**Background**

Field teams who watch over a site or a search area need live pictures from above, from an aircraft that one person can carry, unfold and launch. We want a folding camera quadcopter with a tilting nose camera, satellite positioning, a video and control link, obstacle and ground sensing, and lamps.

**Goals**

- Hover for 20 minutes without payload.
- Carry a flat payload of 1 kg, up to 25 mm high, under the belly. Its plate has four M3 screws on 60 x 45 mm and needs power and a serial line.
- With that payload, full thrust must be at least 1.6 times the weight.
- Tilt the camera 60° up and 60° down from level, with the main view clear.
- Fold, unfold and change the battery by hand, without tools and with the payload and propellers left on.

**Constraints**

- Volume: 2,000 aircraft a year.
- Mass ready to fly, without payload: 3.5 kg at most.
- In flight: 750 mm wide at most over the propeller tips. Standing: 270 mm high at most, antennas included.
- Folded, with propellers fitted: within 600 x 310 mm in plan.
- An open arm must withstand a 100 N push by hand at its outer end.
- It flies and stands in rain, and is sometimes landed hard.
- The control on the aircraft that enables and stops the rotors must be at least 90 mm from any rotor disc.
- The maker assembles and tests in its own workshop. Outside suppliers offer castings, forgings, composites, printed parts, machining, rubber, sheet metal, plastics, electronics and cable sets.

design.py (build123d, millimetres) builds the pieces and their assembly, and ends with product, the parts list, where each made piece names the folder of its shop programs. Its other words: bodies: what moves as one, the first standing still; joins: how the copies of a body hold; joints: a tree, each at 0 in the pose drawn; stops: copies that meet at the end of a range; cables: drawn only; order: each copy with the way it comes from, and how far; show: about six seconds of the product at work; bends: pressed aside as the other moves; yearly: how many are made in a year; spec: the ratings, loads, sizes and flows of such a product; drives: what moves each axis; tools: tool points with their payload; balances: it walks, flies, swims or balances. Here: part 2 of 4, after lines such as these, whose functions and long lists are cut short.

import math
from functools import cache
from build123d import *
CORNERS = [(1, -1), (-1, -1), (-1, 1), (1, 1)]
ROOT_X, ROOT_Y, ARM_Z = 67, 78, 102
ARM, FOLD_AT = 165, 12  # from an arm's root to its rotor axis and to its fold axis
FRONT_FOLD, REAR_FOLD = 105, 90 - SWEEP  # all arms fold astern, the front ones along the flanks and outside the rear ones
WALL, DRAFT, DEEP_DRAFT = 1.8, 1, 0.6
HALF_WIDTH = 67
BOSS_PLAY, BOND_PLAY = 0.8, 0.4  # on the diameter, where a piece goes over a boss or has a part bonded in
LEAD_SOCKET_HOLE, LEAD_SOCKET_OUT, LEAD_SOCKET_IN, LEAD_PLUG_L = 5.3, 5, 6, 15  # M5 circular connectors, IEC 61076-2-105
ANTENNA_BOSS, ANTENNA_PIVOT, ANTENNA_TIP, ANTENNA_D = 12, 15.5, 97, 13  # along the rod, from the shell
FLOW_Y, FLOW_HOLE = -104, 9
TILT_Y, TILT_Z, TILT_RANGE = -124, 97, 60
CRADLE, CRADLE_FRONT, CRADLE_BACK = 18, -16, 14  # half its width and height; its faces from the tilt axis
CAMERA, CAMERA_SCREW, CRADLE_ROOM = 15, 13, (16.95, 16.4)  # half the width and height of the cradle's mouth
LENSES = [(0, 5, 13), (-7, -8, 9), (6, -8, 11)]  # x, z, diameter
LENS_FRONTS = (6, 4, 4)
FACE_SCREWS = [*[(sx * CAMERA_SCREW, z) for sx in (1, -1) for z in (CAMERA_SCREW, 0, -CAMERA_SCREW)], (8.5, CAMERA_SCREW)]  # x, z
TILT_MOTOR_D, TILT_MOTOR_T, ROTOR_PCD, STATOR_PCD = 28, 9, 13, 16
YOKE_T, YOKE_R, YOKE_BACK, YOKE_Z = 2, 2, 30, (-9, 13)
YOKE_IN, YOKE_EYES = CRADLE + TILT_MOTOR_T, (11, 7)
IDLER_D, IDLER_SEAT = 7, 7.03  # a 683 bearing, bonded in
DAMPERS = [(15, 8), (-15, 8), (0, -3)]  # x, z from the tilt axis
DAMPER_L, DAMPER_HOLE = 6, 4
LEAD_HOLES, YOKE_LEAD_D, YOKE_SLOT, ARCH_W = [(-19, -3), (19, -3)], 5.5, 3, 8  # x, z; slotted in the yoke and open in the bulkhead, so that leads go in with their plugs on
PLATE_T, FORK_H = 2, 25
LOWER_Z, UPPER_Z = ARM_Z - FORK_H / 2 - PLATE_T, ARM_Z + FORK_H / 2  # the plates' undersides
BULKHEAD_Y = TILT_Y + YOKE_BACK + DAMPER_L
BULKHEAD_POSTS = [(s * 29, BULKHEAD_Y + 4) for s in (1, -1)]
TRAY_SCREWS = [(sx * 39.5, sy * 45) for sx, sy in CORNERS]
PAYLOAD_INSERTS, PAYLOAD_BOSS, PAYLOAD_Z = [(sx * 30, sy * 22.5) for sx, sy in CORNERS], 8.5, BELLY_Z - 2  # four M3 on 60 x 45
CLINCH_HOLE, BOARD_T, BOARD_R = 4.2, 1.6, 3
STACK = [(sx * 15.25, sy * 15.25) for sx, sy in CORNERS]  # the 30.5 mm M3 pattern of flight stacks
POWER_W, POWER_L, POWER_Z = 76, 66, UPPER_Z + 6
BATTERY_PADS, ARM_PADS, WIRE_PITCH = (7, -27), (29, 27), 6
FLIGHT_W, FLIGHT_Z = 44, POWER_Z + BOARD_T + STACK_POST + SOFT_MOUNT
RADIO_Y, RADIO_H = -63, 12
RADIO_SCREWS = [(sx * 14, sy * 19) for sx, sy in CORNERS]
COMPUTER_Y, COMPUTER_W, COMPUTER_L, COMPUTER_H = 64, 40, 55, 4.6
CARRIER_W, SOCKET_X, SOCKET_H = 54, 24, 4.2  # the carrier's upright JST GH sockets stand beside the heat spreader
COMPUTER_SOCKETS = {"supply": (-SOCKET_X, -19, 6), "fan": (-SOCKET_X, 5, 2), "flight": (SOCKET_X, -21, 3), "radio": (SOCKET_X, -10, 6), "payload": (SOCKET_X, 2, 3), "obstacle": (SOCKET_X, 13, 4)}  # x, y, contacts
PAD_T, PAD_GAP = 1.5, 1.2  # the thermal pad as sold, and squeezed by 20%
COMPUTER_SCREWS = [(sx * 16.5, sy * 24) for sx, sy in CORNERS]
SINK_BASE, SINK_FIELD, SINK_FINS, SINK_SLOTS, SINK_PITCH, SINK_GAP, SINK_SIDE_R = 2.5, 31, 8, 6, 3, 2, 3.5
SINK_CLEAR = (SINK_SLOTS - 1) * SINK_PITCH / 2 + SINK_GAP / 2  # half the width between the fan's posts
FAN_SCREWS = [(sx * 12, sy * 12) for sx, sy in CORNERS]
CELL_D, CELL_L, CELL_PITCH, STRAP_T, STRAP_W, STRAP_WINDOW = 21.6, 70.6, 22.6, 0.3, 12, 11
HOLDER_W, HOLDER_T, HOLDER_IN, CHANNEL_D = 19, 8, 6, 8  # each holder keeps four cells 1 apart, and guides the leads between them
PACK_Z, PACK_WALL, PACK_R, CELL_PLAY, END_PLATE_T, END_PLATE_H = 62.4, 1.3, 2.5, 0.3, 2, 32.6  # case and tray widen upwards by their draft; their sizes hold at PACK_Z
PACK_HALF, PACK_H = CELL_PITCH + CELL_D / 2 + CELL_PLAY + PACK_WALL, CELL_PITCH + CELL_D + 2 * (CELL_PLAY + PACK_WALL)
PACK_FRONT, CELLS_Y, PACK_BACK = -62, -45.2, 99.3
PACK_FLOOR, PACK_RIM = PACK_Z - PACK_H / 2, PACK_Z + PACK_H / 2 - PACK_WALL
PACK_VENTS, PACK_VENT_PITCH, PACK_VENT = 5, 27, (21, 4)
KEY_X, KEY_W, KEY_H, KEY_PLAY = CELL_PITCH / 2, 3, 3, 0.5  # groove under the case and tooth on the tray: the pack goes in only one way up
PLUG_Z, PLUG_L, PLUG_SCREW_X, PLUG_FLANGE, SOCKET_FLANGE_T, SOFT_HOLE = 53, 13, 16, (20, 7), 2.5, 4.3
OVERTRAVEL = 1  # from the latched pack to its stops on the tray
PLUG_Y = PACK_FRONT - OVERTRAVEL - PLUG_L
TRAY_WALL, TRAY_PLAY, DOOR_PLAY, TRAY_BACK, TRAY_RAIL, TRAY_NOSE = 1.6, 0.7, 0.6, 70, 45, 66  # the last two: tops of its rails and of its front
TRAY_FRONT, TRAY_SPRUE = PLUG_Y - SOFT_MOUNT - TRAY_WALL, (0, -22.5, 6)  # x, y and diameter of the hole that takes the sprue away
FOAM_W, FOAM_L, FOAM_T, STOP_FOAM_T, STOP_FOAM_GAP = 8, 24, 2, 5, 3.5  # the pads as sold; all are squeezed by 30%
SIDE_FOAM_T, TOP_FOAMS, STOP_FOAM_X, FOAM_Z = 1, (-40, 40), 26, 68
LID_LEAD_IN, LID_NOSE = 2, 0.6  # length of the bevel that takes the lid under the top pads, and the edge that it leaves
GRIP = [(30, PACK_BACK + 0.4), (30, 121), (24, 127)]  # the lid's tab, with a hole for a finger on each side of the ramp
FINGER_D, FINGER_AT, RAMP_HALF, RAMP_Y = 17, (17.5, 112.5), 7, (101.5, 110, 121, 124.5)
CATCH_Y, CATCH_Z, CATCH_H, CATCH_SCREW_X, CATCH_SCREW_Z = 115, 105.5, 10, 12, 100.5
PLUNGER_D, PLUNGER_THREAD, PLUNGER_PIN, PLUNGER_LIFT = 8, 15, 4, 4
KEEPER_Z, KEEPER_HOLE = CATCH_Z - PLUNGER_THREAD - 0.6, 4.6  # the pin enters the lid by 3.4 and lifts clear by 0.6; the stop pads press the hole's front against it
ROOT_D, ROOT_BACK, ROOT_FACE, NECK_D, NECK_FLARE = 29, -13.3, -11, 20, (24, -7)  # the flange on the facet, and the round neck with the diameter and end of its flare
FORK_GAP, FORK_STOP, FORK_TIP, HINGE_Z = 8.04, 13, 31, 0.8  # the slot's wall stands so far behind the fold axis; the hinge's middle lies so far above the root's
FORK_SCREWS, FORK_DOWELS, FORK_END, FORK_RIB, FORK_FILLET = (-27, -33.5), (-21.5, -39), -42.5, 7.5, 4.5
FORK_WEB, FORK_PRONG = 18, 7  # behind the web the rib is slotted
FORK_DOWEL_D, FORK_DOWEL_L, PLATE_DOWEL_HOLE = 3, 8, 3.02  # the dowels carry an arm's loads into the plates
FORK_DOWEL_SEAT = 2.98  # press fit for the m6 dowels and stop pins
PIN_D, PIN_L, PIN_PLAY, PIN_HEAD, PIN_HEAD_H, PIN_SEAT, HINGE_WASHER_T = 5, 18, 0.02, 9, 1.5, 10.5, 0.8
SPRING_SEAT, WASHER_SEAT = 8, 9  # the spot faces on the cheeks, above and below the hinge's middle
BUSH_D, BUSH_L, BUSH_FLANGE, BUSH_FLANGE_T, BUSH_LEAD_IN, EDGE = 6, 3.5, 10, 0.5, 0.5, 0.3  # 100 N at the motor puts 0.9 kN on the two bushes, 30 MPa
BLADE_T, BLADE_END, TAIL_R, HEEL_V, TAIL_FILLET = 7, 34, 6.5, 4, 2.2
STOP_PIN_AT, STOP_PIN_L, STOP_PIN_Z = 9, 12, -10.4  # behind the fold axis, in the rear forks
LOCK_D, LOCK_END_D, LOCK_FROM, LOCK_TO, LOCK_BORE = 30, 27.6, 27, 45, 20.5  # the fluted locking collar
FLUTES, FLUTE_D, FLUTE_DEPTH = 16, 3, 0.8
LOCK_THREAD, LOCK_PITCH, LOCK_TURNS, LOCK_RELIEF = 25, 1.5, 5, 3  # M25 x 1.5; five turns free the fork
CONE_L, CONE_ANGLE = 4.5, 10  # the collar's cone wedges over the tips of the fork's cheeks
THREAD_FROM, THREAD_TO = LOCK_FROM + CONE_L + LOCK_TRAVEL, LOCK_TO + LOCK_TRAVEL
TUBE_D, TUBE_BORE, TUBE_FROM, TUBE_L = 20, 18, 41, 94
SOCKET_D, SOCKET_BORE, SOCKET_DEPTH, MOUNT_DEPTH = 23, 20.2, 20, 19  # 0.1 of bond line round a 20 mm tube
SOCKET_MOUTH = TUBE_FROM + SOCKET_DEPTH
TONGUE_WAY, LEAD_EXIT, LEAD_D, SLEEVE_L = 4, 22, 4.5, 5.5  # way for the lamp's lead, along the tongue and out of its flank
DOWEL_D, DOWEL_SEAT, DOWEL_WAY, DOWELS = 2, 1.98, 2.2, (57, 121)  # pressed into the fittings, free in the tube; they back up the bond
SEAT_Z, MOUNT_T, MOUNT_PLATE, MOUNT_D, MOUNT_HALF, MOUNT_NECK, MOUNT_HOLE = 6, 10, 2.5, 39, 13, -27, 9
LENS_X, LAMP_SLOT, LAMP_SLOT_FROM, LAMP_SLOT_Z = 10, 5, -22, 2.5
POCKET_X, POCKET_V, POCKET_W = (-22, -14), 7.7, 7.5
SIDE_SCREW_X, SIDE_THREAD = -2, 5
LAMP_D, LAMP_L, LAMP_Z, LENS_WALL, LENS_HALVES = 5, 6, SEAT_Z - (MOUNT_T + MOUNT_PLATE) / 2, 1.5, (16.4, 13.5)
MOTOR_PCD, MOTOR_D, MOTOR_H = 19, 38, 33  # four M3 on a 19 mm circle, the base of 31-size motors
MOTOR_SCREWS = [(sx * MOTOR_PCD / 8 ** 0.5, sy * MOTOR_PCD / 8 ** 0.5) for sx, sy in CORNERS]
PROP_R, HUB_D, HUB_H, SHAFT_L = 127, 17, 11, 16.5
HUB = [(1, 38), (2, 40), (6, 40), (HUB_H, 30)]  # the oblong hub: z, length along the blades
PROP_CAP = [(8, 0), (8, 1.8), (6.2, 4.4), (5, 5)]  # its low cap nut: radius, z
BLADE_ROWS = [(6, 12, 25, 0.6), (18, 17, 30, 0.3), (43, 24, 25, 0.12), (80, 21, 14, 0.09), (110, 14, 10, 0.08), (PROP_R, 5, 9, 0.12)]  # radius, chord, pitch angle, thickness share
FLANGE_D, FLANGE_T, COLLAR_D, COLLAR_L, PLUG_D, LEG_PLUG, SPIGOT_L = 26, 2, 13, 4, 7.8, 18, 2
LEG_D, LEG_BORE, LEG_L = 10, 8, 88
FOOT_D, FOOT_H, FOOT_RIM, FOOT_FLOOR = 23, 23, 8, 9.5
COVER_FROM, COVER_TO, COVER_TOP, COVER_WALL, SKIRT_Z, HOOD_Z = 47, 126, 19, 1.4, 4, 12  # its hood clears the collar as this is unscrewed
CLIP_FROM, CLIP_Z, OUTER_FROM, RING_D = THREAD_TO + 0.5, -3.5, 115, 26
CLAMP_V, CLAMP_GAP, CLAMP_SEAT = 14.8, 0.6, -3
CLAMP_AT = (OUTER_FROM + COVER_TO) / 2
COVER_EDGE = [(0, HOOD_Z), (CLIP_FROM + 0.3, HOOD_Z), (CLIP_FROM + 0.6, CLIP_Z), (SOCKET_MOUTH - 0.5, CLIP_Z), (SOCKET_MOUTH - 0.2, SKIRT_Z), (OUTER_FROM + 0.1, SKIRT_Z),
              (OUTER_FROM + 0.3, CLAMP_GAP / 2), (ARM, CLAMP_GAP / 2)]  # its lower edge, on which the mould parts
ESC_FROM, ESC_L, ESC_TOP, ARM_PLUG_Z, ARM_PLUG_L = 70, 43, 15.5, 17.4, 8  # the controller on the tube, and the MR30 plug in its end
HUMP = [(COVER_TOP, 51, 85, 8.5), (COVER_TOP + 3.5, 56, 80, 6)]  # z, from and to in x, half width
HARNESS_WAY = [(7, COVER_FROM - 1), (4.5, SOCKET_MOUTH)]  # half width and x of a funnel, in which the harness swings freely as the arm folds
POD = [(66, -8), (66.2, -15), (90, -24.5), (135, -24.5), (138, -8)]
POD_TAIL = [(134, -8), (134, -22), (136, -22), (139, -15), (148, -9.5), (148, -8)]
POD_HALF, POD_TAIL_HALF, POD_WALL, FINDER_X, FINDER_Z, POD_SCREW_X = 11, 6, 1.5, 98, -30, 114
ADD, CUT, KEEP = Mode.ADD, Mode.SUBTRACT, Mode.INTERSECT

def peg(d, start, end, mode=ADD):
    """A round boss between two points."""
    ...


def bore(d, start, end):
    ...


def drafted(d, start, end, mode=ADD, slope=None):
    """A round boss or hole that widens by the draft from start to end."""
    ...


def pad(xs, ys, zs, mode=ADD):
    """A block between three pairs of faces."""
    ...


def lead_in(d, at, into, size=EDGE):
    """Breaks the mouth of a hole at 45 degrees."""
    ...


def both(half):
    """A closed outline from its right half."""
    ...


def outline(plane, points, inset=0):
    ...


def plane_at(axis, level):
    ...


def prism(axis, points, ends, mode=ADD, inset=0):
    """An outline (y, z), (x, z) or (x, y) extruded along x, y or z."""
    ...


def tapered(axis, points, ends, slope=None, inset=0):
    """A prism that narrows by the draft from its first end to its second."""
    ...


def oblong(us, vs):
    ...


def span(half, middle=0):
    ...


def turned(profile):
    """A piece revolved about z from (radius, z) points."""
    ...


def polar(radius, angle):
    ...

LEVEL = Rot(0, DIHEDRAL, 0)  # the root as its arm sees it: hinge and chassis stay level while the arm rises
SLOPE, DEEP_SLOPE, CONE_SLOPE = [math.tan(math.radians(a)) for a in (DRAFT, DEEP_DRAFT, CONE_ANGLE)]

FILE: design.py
def make_bulkhead():
    low, high, faces = LOWER_Z + PLATE_T, UPPER_Z, (BULKHEAD_Y, BULKHEAD_Y + YOKE_T)
    with BuildPart() as wall:
        pad((BULKHEAD_POSTS[1][0], BULKHEAD_POSTS[0][0]), faces, (low, high))
        for x, y in BULKHEAD_POSTS:
            peg(6, (x, y, low), (x, y, high))
            prism("z", [(x - 3.1, faces[0]), (x + 3.1, faces[0]), (x + 3, y), (x - 3, y)], (low, high))
            for end in (low, high):
                drafted(2.15, (x, y, ARM_Z), (x, y, end), CUT, DEEP_SLOPE)
        for d, places in ((DAMPER_HOLE, DAMPERS), (ARCH_W, LEAD_HOLES)):
            for x, z in places:
                bore(d, (x, faces[0], TILT_Z + z), (x, faces[1], TILT_Z + z))
        for x, z in LEAD_HOLES:
            pad((x - ARCH_W / 2, x + ARCH_W / 2), faces, (low, TILT_Z + z), CUT)
    return wall.part


def flare(z):
    """How far the walls of case and tray stand out at the height z."""
    return (z - PACK_Z) * DEEP_SLOPE


def tray_tub(inset=0, back=TRAY_BACK):
    half, front = PACK_HALF + TRAY_PLAY + TRAY_WALL + flare(LOWER_Z), TRAY_FRONT - flare(LOWER_Z) + flare(PLUG_Z)
    return tapered("z", both([(half - 3, front), (half, front + 3), (half, back)]), (LOWER_Z, PACK_FLOOR - TRAY_WALL + inset), DEEP_SLOPE, inset)  # the snout's leads pass its corners


@cache
def tray_moulding():
    """Floor, two low rails and a front wall; it hangs from the lower plate by four posts."""
    post, face = abs(TRAY_SCREWS[0][1]), PACK_FRONT - flare(PACK_FLOOR)
    seat, stop, wall = face - STOP_FOAM_GAP, face - OVERTRAVEL, PACK_HALF + TRAY_PLAY + 1
    with BuildPart() as tray:
        add(tray_tub())
        add(tray_tub(TRAY_WALL, TRAY_BACK + 5), mode=CUT)
        for gap in ([(TRAY_FRONT - 1, LOWER_Z), (TRAY_FRONT - 1, TRAY_NOSE), (-post - 8, TRAY_NOSE), (-post - 6, LOWER_Z)], both([(post - 10, TRAY_RAIL), (post - 6, LOWER_Z)]),
                    [(post + 6, LOWER_Z), (post + 10, TRAY_RAIL), (TRAY_BACK, TRAY_RAIL), (TRAY_BACK, LOWER_Z)]):
            prism("x", gap, span(HALF_WIDTH), CUT)
        add(tapered("z", oblong(span(10), span(3, TRAY_FRONT)), (TRAY_NOSE, PLUG_Z - 4)), mode=CUT)
        with BuildSketch(Plane.XY.offset(PACK_FLOOR)):
            with GridLocations(0, post, 1, 3):
                RectangleRounded(54, 34, 6)
        extrude(amount=-TRAY_WALL, mode=CUT)
        for x, y in TRAY_SCREWS:
            drafted(5.8, (x, y, LOWER_Z - 10), (x, y, LOWER_Z))
            add(tapered("z", oblong((math.copysign(wall, x), x), span(2.6, y)), (LOWER_Z, LOWER_Z - 10)))
            drafted(2.2, (x, y, LOWER_Z - 8.7), (x, y, LOWER_Z), CUT, DEEP_SLOPE)
        for side in (1, -1):  # a stop pad's seat, with the hard stop beside it
            inner, outer = span(5.3, STOP_FOAM_X)
            rib = [(inner, seat), (inner, seat - WALL), (outer + WALL, seat - WALL), (outer + WALL, stop - WALL), (wall, stop - WALL), (wall, stop), (outer, stop), (outer, seat)]
            add(tapered("z", [(side * x, y) for x, y in rib][::side], (PACK_FLOOR, TRAY_NOSE), DEEP_SLOPE))
        pad(span(KEY_W / 2 - KEY_PLAY, KEY_X), (TRAY_BACK - 7, TRAY_BACK - 1), (PACK_FLOOR, PACK_FLOOR + KEY_H - KEY_PLAY))
        for x, y in PAYLOAD_INSERTS:
            drafted(PAYLOAD_BOSS, (x, y, PAYLOAD_Z), (x, y, PACK_FLOOR))
            drafted(3.9, (x, y, PACK_FLOOR - TRAY_WALL), (x, y, PAYLOAD_Z), CUT, DEEP_SLOPE)
            bore(3.4, (x, y, PAYLOAD_Z), (x, y, PACK_FLOOR))
    return tray.part


def make_battery_tray():
    x, y, d = TRAY_SPRUE
    with BuildPart() as tray:
        add(tray_moulding())
        bore(d, (x, y, PAYLOAD_Z), (x, y, PACK_FLOOR))
        for x in span(PLUG_SCREW_X):  # the plug floats on two soft mounts
            bore(SOFT_HOLE, (x, TRAY_FRONT - 1, PLUG_Z), (x, PLUG_Y, PLUG_Z))
    return tray.part


def circuit_board(width, length, *holes):
    with BuildPart() as board:
        with BuildSketch():
            RectangleRounded(width, length, BOARD_R)
            for d, places in holes:
                with Locations(*places):
                    Circle(d / 2, mode=CUT)
        extrude(amount=BOARD_T)
    return board.part


def make_power_board():
    battery_leads = [(s * BATTERY_PADS[0], BATTERY_PADS[1]) for s in (1, -1)]
    arm_leads = [(sx * ARM_PADS[0] + s * WIRE_PITCH / 2, sy * ARM_PADS[1]) for sx, sy in CORNERS for s in (1, -1)]
    return circuit_board(POWER_W, POWER_L, (3.2, STACK), (4.4, battery_leads), (2.15, arm_leads))


def make_flight_controller():
    return circuit_board(FLIGHT_W, FLIGHT_W, (4.3, STACK))


def make_heat_spreader():
    top = SINK_BASE + SINK_FINS
    with BuildPart() as sink:
        with BuildSketch():
            RectangleRounded(COMPUTER_W, COMPUTER_L, 3)
            with Locations(*COMPUTER_SCREWS):
                Circle(2.9 / 2, mode=CUT)
        extrude(amount=SINK_BASE)
        with BuildSketch(Plane.XY.offset(SINK_BASE)):
            RectangleRounded(SINK_FIELD, SINK_FIELD, 2)
            with GridLocations(SINK_PITCH, 0, SINK_SLOTS, 1):
                Rectangle(SINK_GAP, SINK_FIELD, mode=CUT)
            with GridLocations(2 * (SINK_CLEAR + 8) - SINK_GAP, 0, 2, 1):
                RectangleRounded(16, 2 * SINK_CLEAR, SINK_SIDE_R, mode=CUT)
        extrude(amount=SINK_FINS)
        for x, y in FAN_SCREWS:
            bore(3, (x, y, 0), (x, y, top))
    return sink.part


# ================================================================ battery
def pack_plan(inset=0):
    """At the case's rim."""
    inset -= flare(PACK_RIM)
    with BuildSketch(Plane.XY.offset(PACK_RIM)) as plan:
        with Locations((0, (PACK_FRONT + PACK_BACK) / 2)):
            RectangleRounded(2 * (PACK_HALF - inset), PACK_BACK - PACK_FRONT - 2 * inset, PACK_R - inset)
    return plan.sketch


def pack_vents(z, xs):
    """Rows of slots for cooling air and for a cell's gas."""
    with BuildSketch(Plane.XY.offset(z)) as vents:
        with Locations(*[(x, CELLS_Y + CELL_L - 4) for x in xs]):
            with GridLocations(0, PACK_VENT_PITCH, 1, PACK_VENTS):
                SlotOverall(*PACK_VENT, rotation=90)
    extrude(vents.sketch, amount=PACK_WALL, mode=CUT)


@cache
def pack_room():
    (flange_x, flange_z), seat, stop = PLUG_FLANGE, PACK_FRONT + SOCKET_FLANGE_T, CELLS_Y - STRAP_T - END_PLATE_T
    with BuildPart() as room:
        extrude(pack_plan(PACK_WALL), amount=PACK_FLOOR + PACK_WALL - PACK_RIM, taper=DEEP_DRAFT)
        pad(span(KEY_W / 2 + PACK_WALL, KEY_X), (PACK_FRONT, TRAY_BACK + 2 + PACK_WALL), (PACK_FLOOR, PACK_FLOOR + KEY_H + PACK_WALL), CUT)
        ribs = [(span(flange_x + 1.8), (PACK_FRONT, seat + 1.6), PLUG_Z + flange_z + 1.6)]  # behind the socket's flange
        for side in (1, -1):  # for its screws, and for the end plate to stop on
            ribs += [(span(2.2, side * PLUG_SCREW_X), (seat, PACK_FRONT + 11.2), PLUG_Z + 2.2), ((side * 29, side * PACK_HALF), (stop - 1.6, stop + 0.1), PACK_Z + END_PLATE_H / 2)]
        add([tapered("z", oblong(xs, ys), (PACK_FLOOR, top), DEEP_SLOPE) for xs, ys, top in ribs], mode=CUT)
    return room.part


def make_battery_case():
    (flange_x, flange_z), seat = PLUG_FLANGE, PACK_FRONT + SOCKET_FLANGE_T
    with BuildPart() as case:
        extrude(pack_plan(), amount=PACK_FLOOR - PACK_RIM, taper=DEEP_DRAFT)
        add(pack_room(), mode=CUT)
        pad(span(flange_x + 0.3), (PACK_FRONT - 1, seat), (PACK_FLOOR, PLUG_Z + flange_z + 0.3), CUT)
        pad(span(11.3), (seat, seat + 2), span(5.8, PLUG_Z), CUT)
        for x in span(PLUG_SCREW_X):
            bore(1.7, (x, seat, PLUG_Z), (x, PACK_FRONT + 10, PLUG_Z))
        pad(span(KEY_W / 2, KEY_X), (PACK_FRONT, TRAY_BACK + 2), (PACK_FLOOR, PACK_FLOOR + KEY_H), CUT)
        pack_vents(PACK_FLOOR, [-CELL_PITCH / 2])
        with BuildSketch(plane_at("y", PACK_BACK + 1)):  # the air leaves behind the channels between the cells
            with Locations(*[(x, PACK_Z) for x in span(CELL_PITCH / 2)]):
                with GridLocations(0, 5.5, 1, 5):
                    SlotOverall(9, 3)
        extrude(amount=PACK_WALL + 2, mode=CUT)
    return case.part


def lid_ramp(inset=0):
    """It lifts the catch's pin as the pack goes in."""
    top = PACK_RIM + PACK_WALL
    with BuildPart() as ramp:
        prism("x", [(RAMP_Y[0], top - 5), *zip(RAMP_Y, (top, KEEPER_Z, KEEPER_Z, top)), (RAMP_Y[-1], top - 5)], span(RAMP_HALF + 1), inset=inset)
        add(tapered("z", oblong(span(RAMP_HALF), (0, 2 * CATCH_Y)), (PACK_RIM, KEEPER_Z), inset=inset), mode=KEEP)
    return ramp.part


def make_battery_lid():
    top, under, front, keeper_y = PACK_RIM + PACK_WALL, PACK_RIM - 3, PACK_FRONT - flare(PACK_RIM), CATCH_Y + (KEEPER_HOLE - PLUNGER_PIN) / 2
    with BuildPart() as lid:
        extrude(pack_plan(PACK_WALL + 0.1), amount=-1.5)  # the lip that centres it for welding
        extrude(pack_plan(PACK_WALL + 1.1), amount=-1.5, mode=CUT)
        add(tapered("z", both(GRIP), (PACK_RIM, under)))
        prism("z", both(GRIP), (under, PACK_RIM), CUT, PACK_WALL)
        extrude(pack_plan(), amount=PACK_WALL)
        prism("x", [(front, PACK_RIM + LID_NOSE), (front + LID_LEAD_IN, top), (front, top)], span(PACK_HALF + flare(PACK_RIM)), CUT)
        prism("z", both([(GRIP[0][0], PACK_BACK), *GRIP[1:]]), (PACK_RIM, top))
        add(lid_ramp())
        add(lid_ramp(PACK_WALL), mode=CUT)
        for d, x, y, z0, z1 in [(KEEPER_HOLE, 0, keeper_y, top - 0.5, KEEPER_Z), *[(FINGER_D, x, FINGER_AT[1], under, top) for x in span(FINGER_AT[0])]]:
            drafted(d + 2 * PACK_WALL, (x, y, z0), (x, y, z1))
            drafted(d, (x, y, z0), (x, y, z1), CUT, DEEP_SLOPE)
        pack_vents(PACK_RIM, span(CELL_PITCH / 2))
    return lid.part


def make_cell_holder():
    with BuildPart() as holder:
        add(tapered("z", oblong(span(HOLDER_W / 2), span(HOLDER_W / 2)), (0, HOLDER_T), DEEP_SLOPE))
        with GridLocations(CELL_PITCH, CELL_PITCH, 2, 2):
            drafted(CELL_D + 0.1, (0, 0, 0), (0, 0, HOLDER_T), CUT, DEEP_SLOPE)
        drafted(CHANNEL_D, (0, 0, HOLDER_T), (0, 0, 0), CUT, DEEP_SLOPE)
    return holder.part


def make_end_plate():
    """Carries all six front cells, and parts their straps from the socket; its collars line the leads' ways through the straps. y points down."""
    with BuildPart() as plate:
        with BuildSketch():
            RectangleRounded(2 * (PACK_HALF - PACK_WALL - CELL_PLAY), END_PLATE_H, 3)
        extrude(amount=-END_PLATE_T)
        for x in (CELL_PITCH / 2, -CELL_PITCH / 2):
            drafted(CHANNEL_D + 1.7, (x, 0, 3), (x, 0, 0))
            drafted(CHANNEL_D - 0.4, (x, 0, -END_PLATE_T), (x, 0, 3), CUT, DEEP_SLOPE)
        for d, x, y in ((5, -CELL_PITCH, -4), (2.5, 3, -9)):  # for the minus lead and a balance lead
            bore(d, (x, y, -END_PLATE_T), (x, y, 0))
    return plate.part


def make_foam(width, thickness):
    with BuildPart() as foam:
        pad((-width / 2, width / 2), (-FOAM_L / 2, FOAM_L / 2), (0, thickness))
    return foam.part


def make_cell():
    """Its plus pole is the end with the shoulder, at the top."""
    return turned([(0, 0), (CELL_D / 2, 0), (CELL_D / 2, CELL_L - 0.4), (CELL_D / 2 - 0.4, CELL_L), (0, CELL_L)])


def make_strap(columns):
    with BuildPart() as strap:
        with BuildSketch():
            RectangleRounded((columns - 1) * CELL_PITCH + STRAP_W, CELL_PITCH + 8, 2)
            if columns > 1:
                RectangleRounded(STRAP_WINDOW, STRAP_WINDOW, 2, mode=CUT)
        extrude(amount=STRAP_T)
    return strap.part


def make_protection_board():
    with BuildPart() as board:
        pad((-26, 26), (0, 1.6), (-10, 10))
        with GridLocations(8, 0, 6, 1):
            pad((-3, 3), (1.6, 4), (-8, -1))
        pad((-10, 10), (1.6, 6), (3, 8))
    return board.part


def make_battery_socket():  # XT90, female, with a flange
    x, z = PLUG_FLANGE
    with BuildPart() as socket:
        pad((-11, 11), (SOCKET_FLANGE_T, 10), (-5.5, 5.5))
        pad((-x, x), (0, SOCKET_FLANGE_T), (-z, z))
        pad((-9.9, 9.9), (-9.5, 0), (-4.4, 4.4))
        chamfer(socket.faces().sort_by(Axis.Y)[0].edges(), 0.8)
        for side in (1, -1):
            bore(4.5, (side * 5.5, -9.5, 0), (side * 5.5, 0, 0))
            bore(2.5, (side * PLUG_SCREW_X, 0, 0), (side * PLUG_SCREW_X, SOCKET_FLANGE_T, 0))
    return socket.part

def make_battery_plug():  # XT90, male, with a flange
    x, z = PLUG_FLANGE
    with BuildPart() as plug:
        pad((-x, x), (0, 3), (-z, z))
        pad((-11.2, 11.2), (3, PLUG_L), (-5.7, 5.7))
        pad((-10.1, 10.1), (3, PLUG_L), (-4.6, 4.6), CUT)
        for side in (1, -1):
            peg(4.4, (side * 5.5, 3, 0), (side * 5.5, PLUG_L - 1.5, 0))
            peg(6, (side * 5.5, -9, 0), (side * 5.5, 0, 0))
            bore(3, (side * PLUG_SCREW_X, 0, 0), (side * PLUG_SCREW_X, 3, 0))
    return plug.part


# ================================================================ arm fold
def cone_r(x):
    return LOCK_BORE / 2 + (LOCK_FROM + CONE_L - x) * CONE_SLOPE


# Turned outlines: radius, and place along the arm
FORK_PROFILE = [(cone_r(FORK_TIP) - EDGE, FORK_TIP), (cone_r(FORK_TIP - EDGE), FORK_TIP - EDGE), (cone_r(LOCK_FROM), LOCK_FROM), (NECK_D / 2, LOCK_FROM - 2.5), (NECK_D / 2, NECK_FLARE[1]),
                (NECK_FLARE[0] / 2, ROOT_FACE), (ROOT_D / 2 - 0.5, ROOT_FACE), (ROOT_D / 2, ROOT_FACE - 0.5)]
TONGUE_PROFILE = [(SOCKET_D / 2 - EDGE, SOCKET_MOUTH), (SOCKET_D / 2, SOCKET_MOUTH - EDGE), (SOCKET_D / 2, THREAD_TO), (LOCK_THREAD / 2, THREAD_TO - 1),
                  (LOCK_THREAD / 2, THREAD_FROM + 1), (LOCK_THREAD / 2 - 1, THREAD_FROM), (NECK_D / 2, THREAD_FROM)]
LOCK_OUTSIDE = [(LOCK_END_D / 2 - EDGE, LOCK_TO), (LOCK_END_D / 2, LOCK_TO - EDGE), (LOCK_END_D / 2, LOCK_TO - 3), (LOCK_D / 2, LOCK_TO - 5), (LOCK_D / 2, LOCK_FROM + 4), (LOCK_END_D / 2, LOCK_FROM)]
LOCK_SHOULDER, RELIEF_D, FLUTE_AT = LOCK_FROM + CONE_L, LOCK_THREAD + 0.3, (LOCK_D + FLUTE_D) / 2 - FLUTE_DEPTH


def along_arm(profile):
    """Revolves (radius, x) points about the arm's axis."""
    revolve(outline(Plane.XY, [(x, r) for r, x in profile]), Axis.X)


@cache
def rib_plan():
    """The rib that lies between the chassis plates, with its fillets into the back of the flange."""
    with BuildSketch() as plan:
        with Locations(((ROOT_BACK + FORK_END + FORK_RIB / 2) / 2, 0)):
            SlotCenterToCenter(ROOT_BACK - FORK_END - FORK_RIB / 2, FORK_RIB)
        Polygon(*oblong((ROOT_BACK, 0), span(ROOT_D / 2 + 3)), align=None)
        fillet([plan.vertices().sort_by_distance((ROOT_BACK, v, 0))[0] for v in span(FORK_RIB / 2)], FORK_FILLET)
    return plan.sketch


def make_root_fork():
    """A round neck, slotted for the tongue; the slot's wall stops the open arm, and a front arm when it is folded."""
    top, wide = FORK_H / 2, span(ROOT_D)
    with BuildPart() as waste:
        pad((FORK_END - 5, ROOT_BACK), wide, wide)
        extrude(rib_plan(), amount=top, both=True, mode=CUT)
    with BuildPart() as fork:
        along_arm([(0, FORK_TIP), *FORK_PROFILE, (ROOT_D / 2, FORK_END - 1), (0, FORK_END - 1)])
        with Locations(LEVEL):
            add(waste.part, mode=CUT)
            pad((FOLD_AT - FORK_STOP, BLADE_END), wide, span(FORK_GAP / 2, HINGE_Z), CUT)
            pad((FORK_END - 1, -FORK_WEB), wide, span(top - FORK_PRONG), CUT)
            for d, x in [(PIN_D, FOLD_AT), *[(FORK_DOWEL_SEAT, x) for x in FORK_DOWELS], *[(3, x) for x in FORK_SCREWS]]:
                bore(d, (x, 0, -top), (x, 0, top))
            for side, height in ((1, SPRING_SEAT), (-1, WASHER_SEAT)):
                seat = (FOLD_AT, 0, HINGE_Z + side * height)
                bore(PIN_SEAT, seat, (FOLD_AT, 0, side * top))
                lead_in(PIN_D, seat, (0, 0, -side))
                for x in FORK_DOWELS:
                    lead_in(FORK_DOWEL_SEAT, (x, 0, side * top), (0, 0, -side))
            bore(FORK_DOWEL_SEAT, (FOLD_AT - STOP_PIN_AT, 0, -top), (FOLD_AT - STOP_PIN_AT, 0, 0))  # for a rear fork's stop pin; it drains a front one
    return fork.part


@cache
def tail_plan(sense):
    """About the fold axis. The heel meets the fork's wall when the arm is open; the shoulder meets the stop pin when a rear arm is folded."""
    edge = NECK_D / 2 + 1
    shoulder = [tuple(Vector(-r, FORK_DOWEL_D / 2).rotate(Axis.Z, -REAR_FOLD))[:2] for r in (2, edge + 1)]
    corners = [(1, -edge), (1, shoulder[1][1]), *reversed(shoulder), (-1, -HEEL_V), (-FORK_STOP, -HEEL_V), (-FORK_STOP, -edge)]
    with BuildSketch() as plan:
        Polygon(*[(x, sense * y) for x, y in corners[::sense]], align=None)
        Circle(TAIL_R)
        Polygon(*oblong((1, edge), span(edge)), align=None, mode=CUT)
        fillet([v for v in plan.vertices() if v.X < 0 and abs(math.hypot(v.X, v.Y) - TAIL_R) < 0.01], TAIL_FILLET)
    return plan.sketch


def root_tongue(sense):
    """Its blade fills the fork's slot to a round neck; the collar runs on its thread, and the tube is bonded into its socket."""
    half, back, wide = BLADE_T / 2, FOLD_AT - FORK_STOP - 0.5, span(NECK_D)
    with BuildPart() as waste:
        pad((-NECK_D, BLADE_END - FOLD_AT), wide, wide)
        pad((0, BLADE_END), wide, span(half), CUT)
        extrude(tail_plan(sense), amount=half, both=True, mode=CUT)
    with BuildPart() as tongue:
        along_arm([(0, SOCKET_MOUTH), *TONGUE_PROFILE, (NECK_D / 2, back), (0, back)])
        bore(SOCKET_BORE, (TUBE_FROM, 0, 0), (SOCKET_MOUTH, 0, 0))
        lead_in(SOCKET_BORE, (SOCKET_MOUTH, 0, 0), (-1, 0, 0), 0.5)
        bore(TONGUE_WAY, (LEAD_EXIT, 0, 0), (TUBE_FROM, 0, 0))
        bore(DOWEL_SEAT, (DOWELS[0], -SOCKET_D, 0), (DOWELS[0], SOCKET_D, 0))
        with Locations(LEVEL * Pos(FOLD_AT, 0, HINGE_Z)):
            add(waste.part, mode=CUT)
            bore(BUSH_D, (0, 0, -half), (0, 0, half))
            for side in (1, -1):
                lead_in(BUSH_D, (0, 0, side * half), (0, 0, -side), BUSH_LEAD_IN)
            bore(LEAD_D, (LEAD_EXIT - FOLD_AT, -sense * NECK_D, 0), (LEAD_EXIT - FOLD_AT, sense * LEAD_D / 2, 0))
    return tongue.part


def make_right_hand_tongue():
    return root_tongue(1)


def make_left_hand_tongue():
    return root_tongue(-1)


def make_locking_collar():
    thread_from = LOCK_SHOULDER + LOCK_RELIEF
    with BuildPart() as collar:
        along_arm([*LOCK_OUTSIDE, (cone_r(LOCK_FROM) + EDGE, LOCK_FROM), (cone_r(LOCK_FROM + EDGE), LOCK_FROM + EDGE), (LOCK_BORE / 2, LOCK_SHOULDER), (RELIEF_D / 2, LOCK_SHOULDER),
                   (RELIEF_D / 2, thread_from), (LOCK_THREAD / 2, thread_from), (LOCK_THREAD / 2, LOCK_TO)])
        with BuildSketch(Plane.YZ.offset(LOCK_FROM)):
            with PolarLocations(FLUTE_AT, FLUTES, 180 / FLUTES):
                Circle(FLUTE_D / 2)
        extrude(amount=LOCK_TO - LOCK_FROM, mode=CUT)
    return collar.part


# ================================================================ arm, motor mount and leg
def make_arm_tube():
    with BuildPart() as tube:
        peg(TUBE_D, (0, 0, 0), (TUBE_L, 0, 0))
        bore(TUBE_BORE, (0, 0, 0), (TUBE_L, 0, 0))
        for x in DOWELS:
            bore(DOWEL_WAY, (x - TUBE_FROM, -TUBE_D, 0), (x - TUBE_FROM, TUBE_D, 0))
    return tube.part


MOUNT_FLOOR, MOUNT_BOTTOM = TUBE_FROM + TUBE_L - ARM, SEAT_Z - MOUNT_T
MOUNT_MOUTH, MOUNT_STEP = MOUNT_FLOOR - MOUNT_DEPTH, MOUNT_NECK - 0.5


@cache
def seat_plan():
    """The motor's round seat, with tangents back to the neck."""
    corner = math.degrees(math.atan2(MOUNT_HALF, MOUNT_NECK))
    x, y = polar(MOUNT_D / 2, corner - math.degrees(math.acos(MOUNT_D / 2 / math.hypot(MOUNT_HALF, MOUNT_NECK))))
    with BuildSketch() as plan:
        with BuildLine():
            Polyline((x, y), (MOUNT_NECK, MOUNT_HALF), (MOUNT_NECK, -MOUNT_HALF), (x, -y))
            ThreePointArc((x, -y), (MOUNT_D / 2, 0), (x, y))
        make_face()
    return plan.sketch


def make_motor_mount():
    with BuildPart() as mount:
        peg(SOCKET_D, (MOUNT_MOUTH, 0, 0), (MOUNT_NECK, 0, 0))
        pad((MOUNT_STEP, 0), (-SOCKET_D, SOCKET_D), (SEAT_Z, SOCKET_D), CUT)
        pad((MOUNT_STEP, 0), (-SOCKET_D, SOCKET_D), (-SOCKET_D, MOUNT_BOTTOM), CUT)
        pad((MOUNT_NECK, LENS_X), (-MOUNT_HALF, MOUNT_HALF), (MOUNT_BOTTOM, SEAT_Z))
        extrude(Plane.XY.offset(SEAT_Z) * seat_plan(), amount=MOUNT_PLATE, dir=(0, 0, -1))
        bore(SOCKET_BORE, (MOUNT_MOUTH, 0, 0), (MOUNT_FLOOR, 0, 0))
        lead_in(SOCKET_BORE, (MOUNT_MOUTH, 0, 0), (1, 0, 0), 0.5)
        bore(DOWEL_SEAT, (DOWELS[1] - ARM, -SOCKET_D, 0), (DOWELS[1] - ARM, SOCKET_D, 0))
        for d, (x, y) in [(MOUNT_HOLE, (0, 0)), *[(3.4, at) for at in MOTOR_SCREWS]]:
            bore(d, (x, y, MOUNT_BOTTOM), (x, y, SEAT_Z))
        lead_in(MOUNT_HOLE, (0, 0, MOUNT_BOTTOM), (0, 0, 1))
        bore(LEAD_D, (MOUNT_FLOOR, 0, 0), (LAMP_SLOT_FROM, 0, 0))  # way for the lamp's lead
        with BuildSketch(Plane.XY.offset(MOUNT_BOTTOM)):
            SlotCenterPoint((0, 0), (LAMP_SLOT_FROM, 0), LAMP_SLOT)
            with GridLocations(0, 2 * POCKET_V, 1, 2):  # pockets in the neck
                with Locations((sum(POCKET_X) / 2, 0)):
                    SlotCenterToCenter(POCKET_X[1] - POCKET_X[0], POCKET_W)
        extrude(amount=LAMP_SLOT_Z - MOUNT_BOTTOM, mode=CUT)
        for side in (1, -1):
            bore(2.5, (SIDE_SCREW_X, side * MOUNT_HALF, 0), (SIDE_SCREW_X, side * (MOUNT_HALF - SIDE_THREAD), 0))
    return mount.part


def lens_body(inset=0):
    section = both([(LENS_HALVES[0], MOUNT_BOTTOM), (LENS_HALVES[1], SEAT_Z - MOUNT_PLATE)])
    with BuildPart() as body:
        add(tapered("x", section, (LENS_X, MOUNT_D / 2 + 1), DEEP_SLOPE, inset))
        peg(MOUNT_D - 2 * inset, (0, 0, MOUNT_BOTTOM - 1), (0, 0, SEAT_Z), KEEP)
    return body.part


def make_lamp_lens():
    with BuildPart() as pockets:  # on both sides of the lamp
        add(lens_body(LENS_WALL))
        add(tapered("x", oblong(span(LAMP_D / 2 + LENS_WALL), span(MOUNT_T)), (MOUNT_D / 2, LENS_X - 1)), mode=CUT)
    with BuildPart() as lens:
        add(lens_body())
        add(pockets.part, mode=CUT)
        drafted(LAMP_D + 0.1, (LENS_X + LAMP_L + 1.5, 0, LAMP_Z), (LENS_X, 0, LAMP_Z), CUT, DEEP_SLOPE)
    return lens.part


LEG_TOP, PILOT_R = -FLANGE_T - COLLAR_L, (MOUNT_HOLE - 0.1) / 2
LEG_SOCKET = [(0, LEG_TOP - LEG_PLUG), (PLUG_D / 2 - 0.5, LEG_TOP - LEG_PLUG), (PLUG_D / 2, LEG_TOP - LEG_PLUG + 0.5), (PLUG_D / 2, LEG_TOP), (COLLAR_D / 2 - 1, LEG_TOP), (COLLAR_D / 2, LEG_TOP + 1), (COLLAR_D / 2, -FLANGE_T),
              (FLANGE_D / 2, -FLANGE_T), (FLANGE_D / 2, 0), (PILOT_R, 0), (PILOT_R, SPIGOT_L - 0.5), (PILOT_R - 0.5, SPIGOT_L), (0, SPIGOT_L)]


def make_leg_socket():
    with BuildPart() as socket:
        revolve(outline(Plane.XZ, LEG_SOCKET), Axis.Z)
        for x, y in MOTOR_SCREWS:
            bore(3.4, (x, y, -FLANGE_T), (x, y, 0))
    return socket.part


def make_foot():
    r = FOOT_D / 2
    with BuildPart() as foot:
        with BuildSketch(Plane.XZ) as half:
            Polygon((0, 5), (5, 5), (6, 0), (r - 0.2, 0), (r, FOOT_RIM), (6.9, 13), (6.6, FOOT_H), (LEG_D / 2 + 0.6, FOOT_H), (LEG_D / 2 + 0.05, FOOT_H - 1), (LEG_D / 2 + 0.05, FOOT_FLOOR), (0, FOOT_FLOOR), align=None)
            fillet(half.vertices().sort_by_distance((r, 0, 0))[0], 2)
        revolve(axis=Axis.Z)
    return foot.part


def arm_room():
    """What cover, saddle and pod leave free for the tube and the motor mount's socket."""
    with BuildPart() as room:
        peg(TUBE_D + 0.6, (SOCKET_MOUTH + 1, 0, 0), (TUBE_FROM + TUBE_L, 0, 0))
        peg(SOCKET_D, (OUTER_FROM - 1, 0, 0), (ARM + MOUNT_NECK + 0.5, 0, 0))
    return room.part


def cover_length(half_section, start, end):
    """A length of the cover or of its hollow, with drafted ends."""
    with BuildPart() as length:
        prism("x", both(half_section), (start - 1, end + 1))
        add(tapered("z", oblong((start, end), span(RING_D)), (half_section[0][1], COVER_TOP + 5)), mode=KEEP)
    return length.part


def hump(inset=0):
    return Solid.make_loft([outline(Plane.XY.offset(z - inset), oblong((x0, x1), span(v)), inset / 2).face().outer_wire() for z, x0, x1, v in HUMP], ruled=True)


@cache
def cover_room():
    ceiling = COVER_TOP - COVER_WALL
    with BuildPart() as room:
        add(cover_length([(10.8, CLIP_Z - 1), (10.4, ceiling - 2.2), (8.2, ceiling)], COVER_FROM - 1, COVER_TO - COVER_WALL))
        add(hump(COVER_WALL))
        for x in (CLIP_FROM + 0.4, ARM + MOUNT_MOUTH):  # ribs that sit on the two sockets
            add(tapered("z", oblong((x, x + COVER_WALL), span(RING_D)), (HUMP[1][0], CLIP_Z - 1), DEEP_SLOPE), mode=CUT)
        add(tapered("z", [(x, v) for v, x in both(HARNESS_WAY)], (CLIP_Z - 1, HUMP[1][0] - COVER_WALL)))  # the harness's way in
        add(cover_length([(5.2, CLIP_Z - 1), (4.8, ceiling)], OUTER_FROM - 2, COVER_TO + 1))  # the phase leads' way out
    return room.part


def make_arm_cover():
    """Closed above against rain; the controller's air passes under its skirts. Its inner band snaps over the tongue's socket, and its outer one is clamped to the saddle."""
    band, foot = [(12.4, COVER_TOP - 3), (9.2, COVER_TOP + 0.4)], CLAMP_GAP / 2
    with BuildPart() as cover:
        add(cover_length([(12.2, SKIRT_Z), (12, COVER_TOP - 5), (11.7, COVER_TOP - 5), (11.6, COVER_TOP - 2.8), (9, COVER_TOP)], COVER_FROM, OUTER_FROM + 1))
        add(cover_length([(RING_D / 2, CLIP_Z), *band], CLIP_FROM, SOCKET_MOUTH))
        add(cover_length([(RING_D / 2, foot), *band], OUTER_FROM, COVER_TO))
        add(hump())
        prism("y", [(0, -RING_D), *COVER_EDGE, (ARM, -RING_D)], span(RING_D), CUT)
        for v in span(CLAMP_V):
            drafted(5.4, (CLAMP_AT, v, 9), (CLAMP_AT, v, foot))
            add(tapered("z", oblong(span(1.8, CLAMP_AT), (v, v * 0.78)), (foot, 9)))
            drafted(1.7, (CLAMP_AT, v, 7.5), (CLAMP_AT, v, foot), CUT, DEEP_SLOPE)
        add([cover_room(), arm_room()], mode=CUT)
        add(clip_seat(COVER_FROM - 1), mode=CUT)
    return cover.part


def clip_seat(end):
    with BuildPart() as seat:
        drafted(SOCKET_D - 0.1, (SOCKET_MOUTH + 0.5, 0, 0), (end, 0, 0), slope=DEEP_SLOPE)
    return seat.part


def saddle_slab():
    return tapered("z", oblong((OUTER_FROM, COVER_TO), span(2 * RING_D)), (-CLAMP_GAP / 2, -RING_D))


def make_outer_saddle():
    top = -CLAMP_GAP / 2
    with BuildPart() as saddle:
        peg(RING_D, (OUTER_FROM, 0, 0), (COVER_TO, 0, 0))
        add(saddle_slab(), mode=KEEP)
        for v in span(CLAMP_V):
            peg(6, (CLAMP_AT, v, CLAMP_SEAT), (CLAMP_AT, v, top))
            pad(span(3, CLAMP_AT), (v, v * 0.78), (CLAMP_SEAT, top))
            bore(2.5, (CLAMP_AT, v, CLAMP_SEAT), (CLAMP_AT, v, 0))
            bore(4.8, (CLAMP_AT, v, -RING_D), (CLAMP_AT, v, CLAMP_SEAT))
        add(arm_room(), mode=CUT)
    return saddle.part


def pod_length(profile, half, inset=0):
    """A side outline between drafted flanks."""
    with BuildPart() as length:
        prism("y", profile, span(half + 1), inset=inset)
        prism("x", both([(half - inset + SLOPE * (z - POD[0][1]), z) for z in (FINDER_Z, 10)]), (0, ARM), KEEP)
    return length.part


@cache
def pod_room():
    front, floor = POD[0][0], POD[2][1]
    with BuildPart() as room:
        add(pod_length([(front - 0.3, 4), *POD[1:4], (POD[4][0] + 2, 4)], POD_HALF, POD_WALL))
        add(pod_length([(COVER_TO, 4), (COVER_TO, POD_TAIL[1][1]), *POD_TAIL[2:5], (POD_TAIL[5][0] + 0.3, 4)], POD_TAIL_HALF, POD_WALL))
        add(tapered("z", oblong(span(7.5, FINDER_X), span(7)), (floor + 3, FINDER_Z + POD_WALL)))
    return room.part


def make_arm_pod():
    top, floor = POD[0][1], POD[2][1]
    with BuildPart() as pod:
        add([pod_length(POD, POD_HALF), pod_length(POD_TAIL, POD_TAIL_HALF), pod_length(oblong((OUTER_FROM, COVER_TO), (top - 1, top + 1.5)), POD_HALF)])
        add(tapered("z", oblong(span(9, FINDER_X), span(8.5)), (floor + 1, FINDER_Z)))
        add(make_outer_saddle())
        add([pod_room(), arm_room()], mode=CUT)
        for x in span(3.5, FINDER_X):
            bore(5.4, (x, 0, FINDER_Z), (x, 0, FINDER_Z + 2))
        for side in (1, -1):  # the seam between the finder's two eyes
            add(tapered("z", oblong(span(0.6, FINDER_X), (side * 8, side * 9)), (FINDER_Z, floor)), mode=CUT)
        drafted(4.6, (POD_SCREW_X, 0, floor + 7), (POD_SCREW_X, 0, floor + 1))
        bore(1.7, (POD_SCREW_X, 0, floor), (POD_SCREW_X, 0, floor + 7))
        add(pod_notch(), mode=CUT)
    return pod.part


def pod_notch():
    """The finder's lead is laid in from above"""
    return tapered("z", oblong(span(3, POD[0][0]), span(2)), (POD[0][1], -14.5))


# ================================================================ camera gimbal
def on_circle(pcd):
    return [polar(pcd / 2, a) for a in (45, 135, 225, 315)]


def cradle_room():
    return tapered("y", oblong(*[span(half) for half in CRADLE_ROOM]), (CRADLE_BACK, CRADLE_FRONT + 2), DEEP_SLOPE)


def make_camera_cradle():
    with BuildPart() as cradle:
        add(tapered("y", oblong(span(YOKE_IN), span(CRADLE)), (CRADLE_BACK, CRADLE_FRONT), DEEP_SLOPE))
        pad(span(CRADLE), (CRADLE_FRONT, CRADLE_BACK), span(CRADLE), KEEP)
        chamfer(cradle.edges().filter_by(Axis.X).group_by(Axis.Y)[0], 1.5)
        add(cradle_room(), mode=CUT)
        for x, z, d in LENSES + [(x, z, 2) for x, z in FACE_SCREWS]:
            bore(d + 0.5, (x, CRADLE_FRONT, z), (x, CRADLE_FRONT + 2, z))
        pad((-CRADLE, -CAMERA), (CRADLE_BACK - 4, CRADLE_BACK), (-3, 5), CUT)  # the lead goes out here to its coil
        drafted(6.5, (-YOKE_IN + 1.5, 0, 0), (-CRADLE, 0, 0))
        drafted(3.1, (-CAMERA, 0, 0), (-YOKE_IN, 0, 0), CUT, DEEP_SLOPE)  # for the idler's dowel
        for y, z in on_circle(ROTOR_PCD):
            bore(2.4, (CAMERA, y, z), (CRADLE, y, z))
            bore(4.5, (-CRADLE, y, z), (-CAMERA, y, z))  # the driver's way through the far wall
        with BuildSketch(Plane.YZ.offset(-CRADLE)):  # stop that meets the yoke 5 degrees past the travel
            Circle(11.5)
            Circle(9.5, mode=CUT)
            reach = 180 - TILT_RANGE - 5 - math.degrees(math.asin(YOKE_EYES[1] / 9.5))
            Polygon((0, 0), polar(40, 180 - reach), polar(40, 180 + reach), align=None, mode=KEEP)
        extrude(amount=-TILT_MOTOR_T - YOKE_T, taper=DRAFT)
    return cradle.part


YOKE_HALF, YOKE_BEND_Y = YOKE_IN - YOKE_R, YOKE_BACK - YOKE_T - YOKE_R


@cache
def yoke_arm(eye):
    """An arm's outline in (y, z), from the tilt axis back to its bend."""
    with BuildSketch() as arm:
        Circle(eye)
        Polygon((0, -eye), (13, -eye), (22, YOKE_Z[0]), (YOKE_BEND_Y, YOKE_Z[0]), (YOKE_BEND_Y, YOKE_Z[1]), (22, YOKE_Z[1]), (13, eye), (0, eye), align=None)
    return arm.sketch


def make_camera_yoke():
    with BuildPart() as yoke:
        with BuildSketch(Plane.XY.offset(YOKE_Z[0])):
            with Locations((0, YOKE_BACK - 10)):
                RectangleRounded(2 * (YOKE_IN + YOKE_T), 20, YOKE_R + YOKE_T)
                RectangleRounded(2 * YOKE_IN, 20 - 2 * YOKE_T, YOKE_R, mode=CUT)
        extrude(amount=YOKE_Z[1] - YOKE_Z[0])
        pad((-40, 40), (0, YOKE_BEND_Y), (-20, 20), CUT)
        for x, eye in zip((YOKE_IN, -YOKE_IN - YOKE_T), YOKE_EYES):
            extrude(Plane.YZ.offset(x) * yoke_arm(eye), amount=YOKE_T, dir=(1, 0, 0))
        for y, z in on_circle(STATOR_PCD):
            bore(2.4, (YOKE_IN, y, z), (YOKE_IN + YOKE_T, y, z))
        bore(IDLER_SEAT, (-YOKE_IN, 0, 0), (-YOKE_IN - YOKE_T, 0, 0))
        for d, places in ((DAMPER_HOLE, DAMPERS), (YOKE_LEAD_D, LEAD_HOLES)):
            for x, z in places:
                bore(d, (x, YOKE_BACK - YOKE_T, z), (x, YOKE_BACK, z))
        for x, z in LEAD_HOLES:
            pad((x - YOKE_SLOT / 2, x + YOKE_SLOT / 2), (YOKE_BACK - YOKE_T, YOKE_BACK), (YOKE_Z[0], z), CUT)
    return yoke.part


# ================================================================ bought units
def make_camera():
    """It looks along z, from its mounting face."""
    with BuildPart() as camera:
        pad((-CAMERA, CAMERA), (-CAMERA, CAMERA), (-24, 0))
        for (x, y, d), front in zip(LENSES, LENS_FRONTS):
            peg(d, (x, y, 0), (x, y, front))
            bore(11.05 if y > 0 else 7.05, (x, y, front - 1.5), (x, y, front))
        for x, y in FACE_SCREWS:
            bore(2, (x, y, -5), (x, y, 0))
    return camera.part


def make_glass(d, t=1):
    return turned([(0, 0), (d / 2, 0), (d / 2, t), (0, t)])


def make_tilt_stator():
    with BuildPart() as stator:
        peg(TILT_MOTOR_D, (YOKE_IN - 3, 0, 0), (YOKE_IN, 0, 0))
        peg(22, (CRADLE + 3.3, 0, 0), (YOKE_IN - 3, 0, 0))
        bore(5.06, (CRADLE, 0, 0), (YOKE_IN - 1, 0, 0))
        for y, z in on_circle(STATOR_PCD):
            bore(2, (YOKE_IN - 4, y, z), (YOKE_IN, y, z))
    return stator.part


def make_tilt_rotor():
    with BuildPart() as rotor:
        peg(TILT_MOTOR_D, (CRADLE, 0, 0), (YOKE_IN - 3.3, 0, 0))
        bore(22.6, (CRADLE + 3.2, 0, 0), (YOKE_IN, 0, 0))
        peg(5, (CRADLE, 0, 0), (YOKE_IN - 1.1, 0, 0))
        for y, z in on_circle(ROTOR_PCD):
            bore(2, (CRADLE, y, z), (CRADLE + 3.2, y, z))
    return rotor.part


def make_damper():
    r = DAMPER_HOLE / 2
    half = [(3, -YOKE_T - 1.2), (3, -YOKE_T), (r, -YOKE_T), (r, 0), (3, 0), (3.8, 2)]
    return turned([(0, half[0][1]), *half, *[(x, DAMPER_L - z) for x, z in reversed(half)], (0, DAMPER_L - half[0][1])])


def make_motor_base():
    with BuildPart() as base:
        revolve(outline(Plane.XZ, [(4.2, 0), (MOTOR_D / 2 - 1, 0), (MOTOR_D / 2, 1), (MOTOR_D / 2, 9.5), (17.5, 9.5), (17.5, 2.5), (12.5, 2.5), (12.5, 5), (7, 5), (7, 26), (5.5, 26), (5.5, 21), (4.8, 21), (4.8, 8), (5.5, 8), (5.5, 3), (4.2, 3)]), Axis.Z)
        with PolarLocations(MOTOR_D / 2, 6):
            pad((-4, 1), (-6, 6), (3, 7.8), CUT)
        for x, y in MOTOR_SCREWS:
            bore(3, (x, y, 0), (x, y, 5))
    return base.part


def make_motor_stator():
    with BuildPart() as stator:
        with BuildSketch(Plane.XY.offset(11.5)):
            Circle(15.5)
            Circle(7, mode=CUT)
            with PolarLocations(13, 12, 15):
                Rectangle(8, 1.2, mode=CUT)
        extrude(amount=15)
        with PolarLocations(11.7, 12):
            pad((-2.5, 2.5), (-1.7, 1.7), (9.5, 28.5))  # the coils' ends
    return stator.part


def make_motor_bell():
    r, shaft_top = MOTOR_D / 2, MOTOR_H + SHAFT_L
    with BuildPart() as bell:
        revolve(outline(Plane.XZ, [(0, 1), (3.7, 1), (3.7, 2.9), (2.5, 2.9), (2.5, 26.1), (3.5, 26.1), (5, 31), (17.6, 31), (17.6, 10), (r, 10), (r, MOTOR_H - 1.5), (r - 1, MOTOR_H - 0.7), (8, MOTOR_H - 0.7), (8, MOTOR_H),
                                   (2.5, MOTOR_H), (2.5, shaft_top - 0.5), (2, shaft_top), (0, shaft_top)]), Axis.Z)
        with PolarLocations(0, 14):
            pad((15.8, 17.8), (-2.7, 2.7), (11.5, 26.5))  # magnets
        with PolarLocations(0, 6):
            pad((16, r + 1), (-6, 6), (27.3, 30.8), CUT)
            prism("z", [(9.5, -2.5), (16, -5.5), (16, 5.5), (9.5, 2.5)], (30, MOTOR_H), CUT)
    return bell.part


def propeller(hand):
    """10 x 5 inch; the leading edges run level with the top of the hub."""
    with BuildPart() as blade:
        for radius, chord, angle, share in BLADE_ROWS:
            c, s = polar(chord / 2, angle)
            up = Vector(-hand * s, c).normalized() * chord * share
            middle = Vector(0, HUB_H + 0.5 - s - (2.5 if radius < HUB_D else 0) * (HUB_D - radius) / 6)
            lead, trail = middle + Vector(hand * c, s), middle - Vector(hand * c, s)
            with BuildSketch(Plane.YZ.offset(radius)):
                with BuildLine():
                    ThreePointArc(trail, middle + up * 0.65, lead)
                    ThreePointArc(lead, middle - up * 0.35, trail)
                make_face()
        loft()
    with BuildPart() as prop:
        for z, length in HUB:
            with BuildSketch(Plane.XY.offset(z)):
                SlotOverall(length, HUB_D)
        loft(ruled=True)
        peg(HUB_D - 1, (0, 0, 0), (0, 0, HUB_H))
        with PolarLocations(0, 2):
            add(blade.part)
        bore(5.1, (0, 0, -1), (0, 0, HUB_H + 1))
    return prop.part


def make_propeller_nut():
    with BuildPart() as nut:
        revolve(outline(Plane.XZ, [(2.5, 0), *PROP_CAP, (2.5, PROP_CAP[-1][1])]), Axis.Z)
        for side in (1, -1):  # flats for a 13 mm spanner
            pad(span(HUB_D), (side * 6.5, side * HUB_D), (1, HUB_H), CUT)
    return nut.part


def make_speed_controller():
    """Potted, with a bed for the tube and an MR30 socket in its end; it starts at the socket's mouth."""
    with BuildPart() as esc:
        pad((8, ESC_L), (-8.5, 8.5), (8.5, ESC_TOP))
        with GridLocations(0, 2.4, 1, 5):
            pad((10, ESC_L - 2), (-0.5, 0.5), (ESC_TOP, ESC_TOP + 1.5))
        pad((0, 8.5), (-5.5, 5.5), (ESC_TOP - 4, ARM_PLUG_Z + 2.8))
        pad((0, 6), (-4.7, 4.7), (ARM_PLUG_Z - 2, ARM_PLUG_Z + 2), CUT)
        for v in (-3, 0, 3):
            peg(1.5, (1, v, ARM_PLUG_Z), (6, v, ARM_PLUG_Z))
        bore(TUBE_D + 0.1, (0, 0, 0), (ESC_L, 0, 0))
    return esc.part


def make_arm_plug():  # MR30, female: plus, minus and throttle
    with BuildPart() as plug:
        pad((-ARM_PLUG_L, 0), (-5.3, 5.3), (-2.6, 2.6))
        pad((0, 5.8), (-4.6, 4.6), (-1.9, 1.9))
        for v in (-3, 0, 3):
            bore(1.5, (0.5, v, 0), (5.8, v, 0))
    return plug.part


def make_lead_socket():
    with BuildPart() as socket:
        with BuildSketch():
            RegularPolygon(3.5, 6, major_radius=False)
        extrude(amount=2)
        peg(6.5, (0, 0, 2), (0, 0, LEAD_SOCKET_OUT))
        peg(5, (0, 0, -LEAD_SOCKET_IN), (0, 0, 0))
        bore(5, (0, 0, 1), (0, 0, LEAD_SOCKET_OUT))
    return socket.part


def make_lead_plug():
    return turned([(0, -3.2), (2.5, -3.2), (2.5, 0), (3.25, 0), (3.25, 5), (3, 5), (3, 10), (1.8, LEAD_PLUG_L), (0, LEAD_PLUG_L)])


def make_antenna_base():
    with BuildPart() as base:
        peg(9, (0, 0, 2), (0, 0, ANTENNA_BOSS - 1))
        peg(6, (0, 0, ANTENNA_BOSS - 1), (0, 0, ANTENNA_PIVOT))
        with Locations((0, 0, ANTENNA_PIVOT)):
            Sphere(2.95)
        pad((-4, 4), (-1.2, 1.2), (ANTENNA_PIVOT - 3.2, ANTENNA_PIVOT + 4), CUT)
        bore(2, (0, -4, ANTENNA_PIVOT), (0, 4, ANTENNA_PIVOT))
        bore(6.35, (0, 0, 2), (0, 0, 8))  # SMA, 1/4-36
    return base.part


def make_antenna_rod():
    r, tip = ANTENNA_D / 2, ANTENNA_TIP - ANTENNA_PIVOT
    with BuildPart() as rod:
        revolve(outline(Plane.XZ, [(0, 3.3), (3.8, 3.3), (r - 0.4, 6), (r - 0.4, 24), (r - 0.2, 24), (r - 0.2, tip - 24), (r, tip - 24), (r, tip - 1), (r - 1, tip), (0, tip)]), Axis.Z)
        pad((-2.6, 2.6), (-1.2, 1.2), (0, 3.3))
        peg(5.2, (0, -1.2, 0), (0, 1.2, 0))
        peg(2, (0, -2.7, 0), (0, 2.7, 0))
    return rod.part


def make_antenna_jack():
    return turned([(0, -11), (2, -11), (2, -7), (3.175, -7), (3.175, 0), (4.5, 0), (4.5, 2), (3.175, 2), (3.175, 7.5), (0, 7.5)])


def make_radio():
    with BuildPart() as radio:
        with BuildSketch():
            RectangleRounded(36, 48, 3)
        extrude(amount=RADIO_H)
        with GridLocations(3, 0, 6, 1):
            pad((-0.8, 0.8), (-24, 24), (RADIO_H - 3, RADIO_H), CUT)
        for x, y in RADIO_SCREWS:
            bore(2.5, (x, y, 0), (x, y, 6))
    return radio.part

def make_computer():
    with BuildPart() as computer:
        with BuildSketch():
            RectangleRounded(CARRIER_W, COMPUTER_L, 3)
        extrude(amount=BOARD_T)
        for x, y, contacts in COMPUTER_SOCKETS.values():
            half = 1.25 * contacts / 2 + 1.6
            pad((x - 2.1, x + 2.1), (y - half, y + half), (BOARD_T, BOARD_T + SOCKET_H))
            pad((x - 1.3, x + 1.3), (y - half + 0.9, y + half - 0.9), (BOARD_T + SOCKET_H - 1, BOARD_T + SOCKET_H), CUT)
        pad((-4.5, 4.5), (-2.1, 2.1), (-SOCKET_H, 0))  # the camera's socket, over the plate's window
        pad((-8, 8), (-8, 8), (BOARD_T, COMPUTER_H - PAD_GAP))
        for y in (-16, 16):
            pad((-7, 7), (y - 5, y + 5), (BOARD_T, BOARD_T + 1.2))
        for x, y in COMPUTER_SCREWS:
            peg(5, (x, y, BOARD_T), (x, y, COMPUTER_H))
            bore(2.8, (x, y, 0), (x, y, COMPUTER_H))
    return computer.part


def make_thermal_pad():
    with BuildPart() as sheet:
        pad((-8, 8), (-8, 8), (-PAD_T, 0))
    return sheet.part


def make_satellite_receiver():
    with BuildPart() as receiver:
        pad((-11, 11), (-11, 11), (0, 3.5))
        pad((-9, 9), (-9, 9), (3.5, 7.5))
    return receiver.part


def make_flow_camera():
    with BuildPart() as flow:
        pad((-6.5, 6.5), (-13, 13), (0, 6))
        peg(FLOW_HOLE - BOND_PLAY, (0, 0, -1.5), (0, 0, 0))
    return flow.part
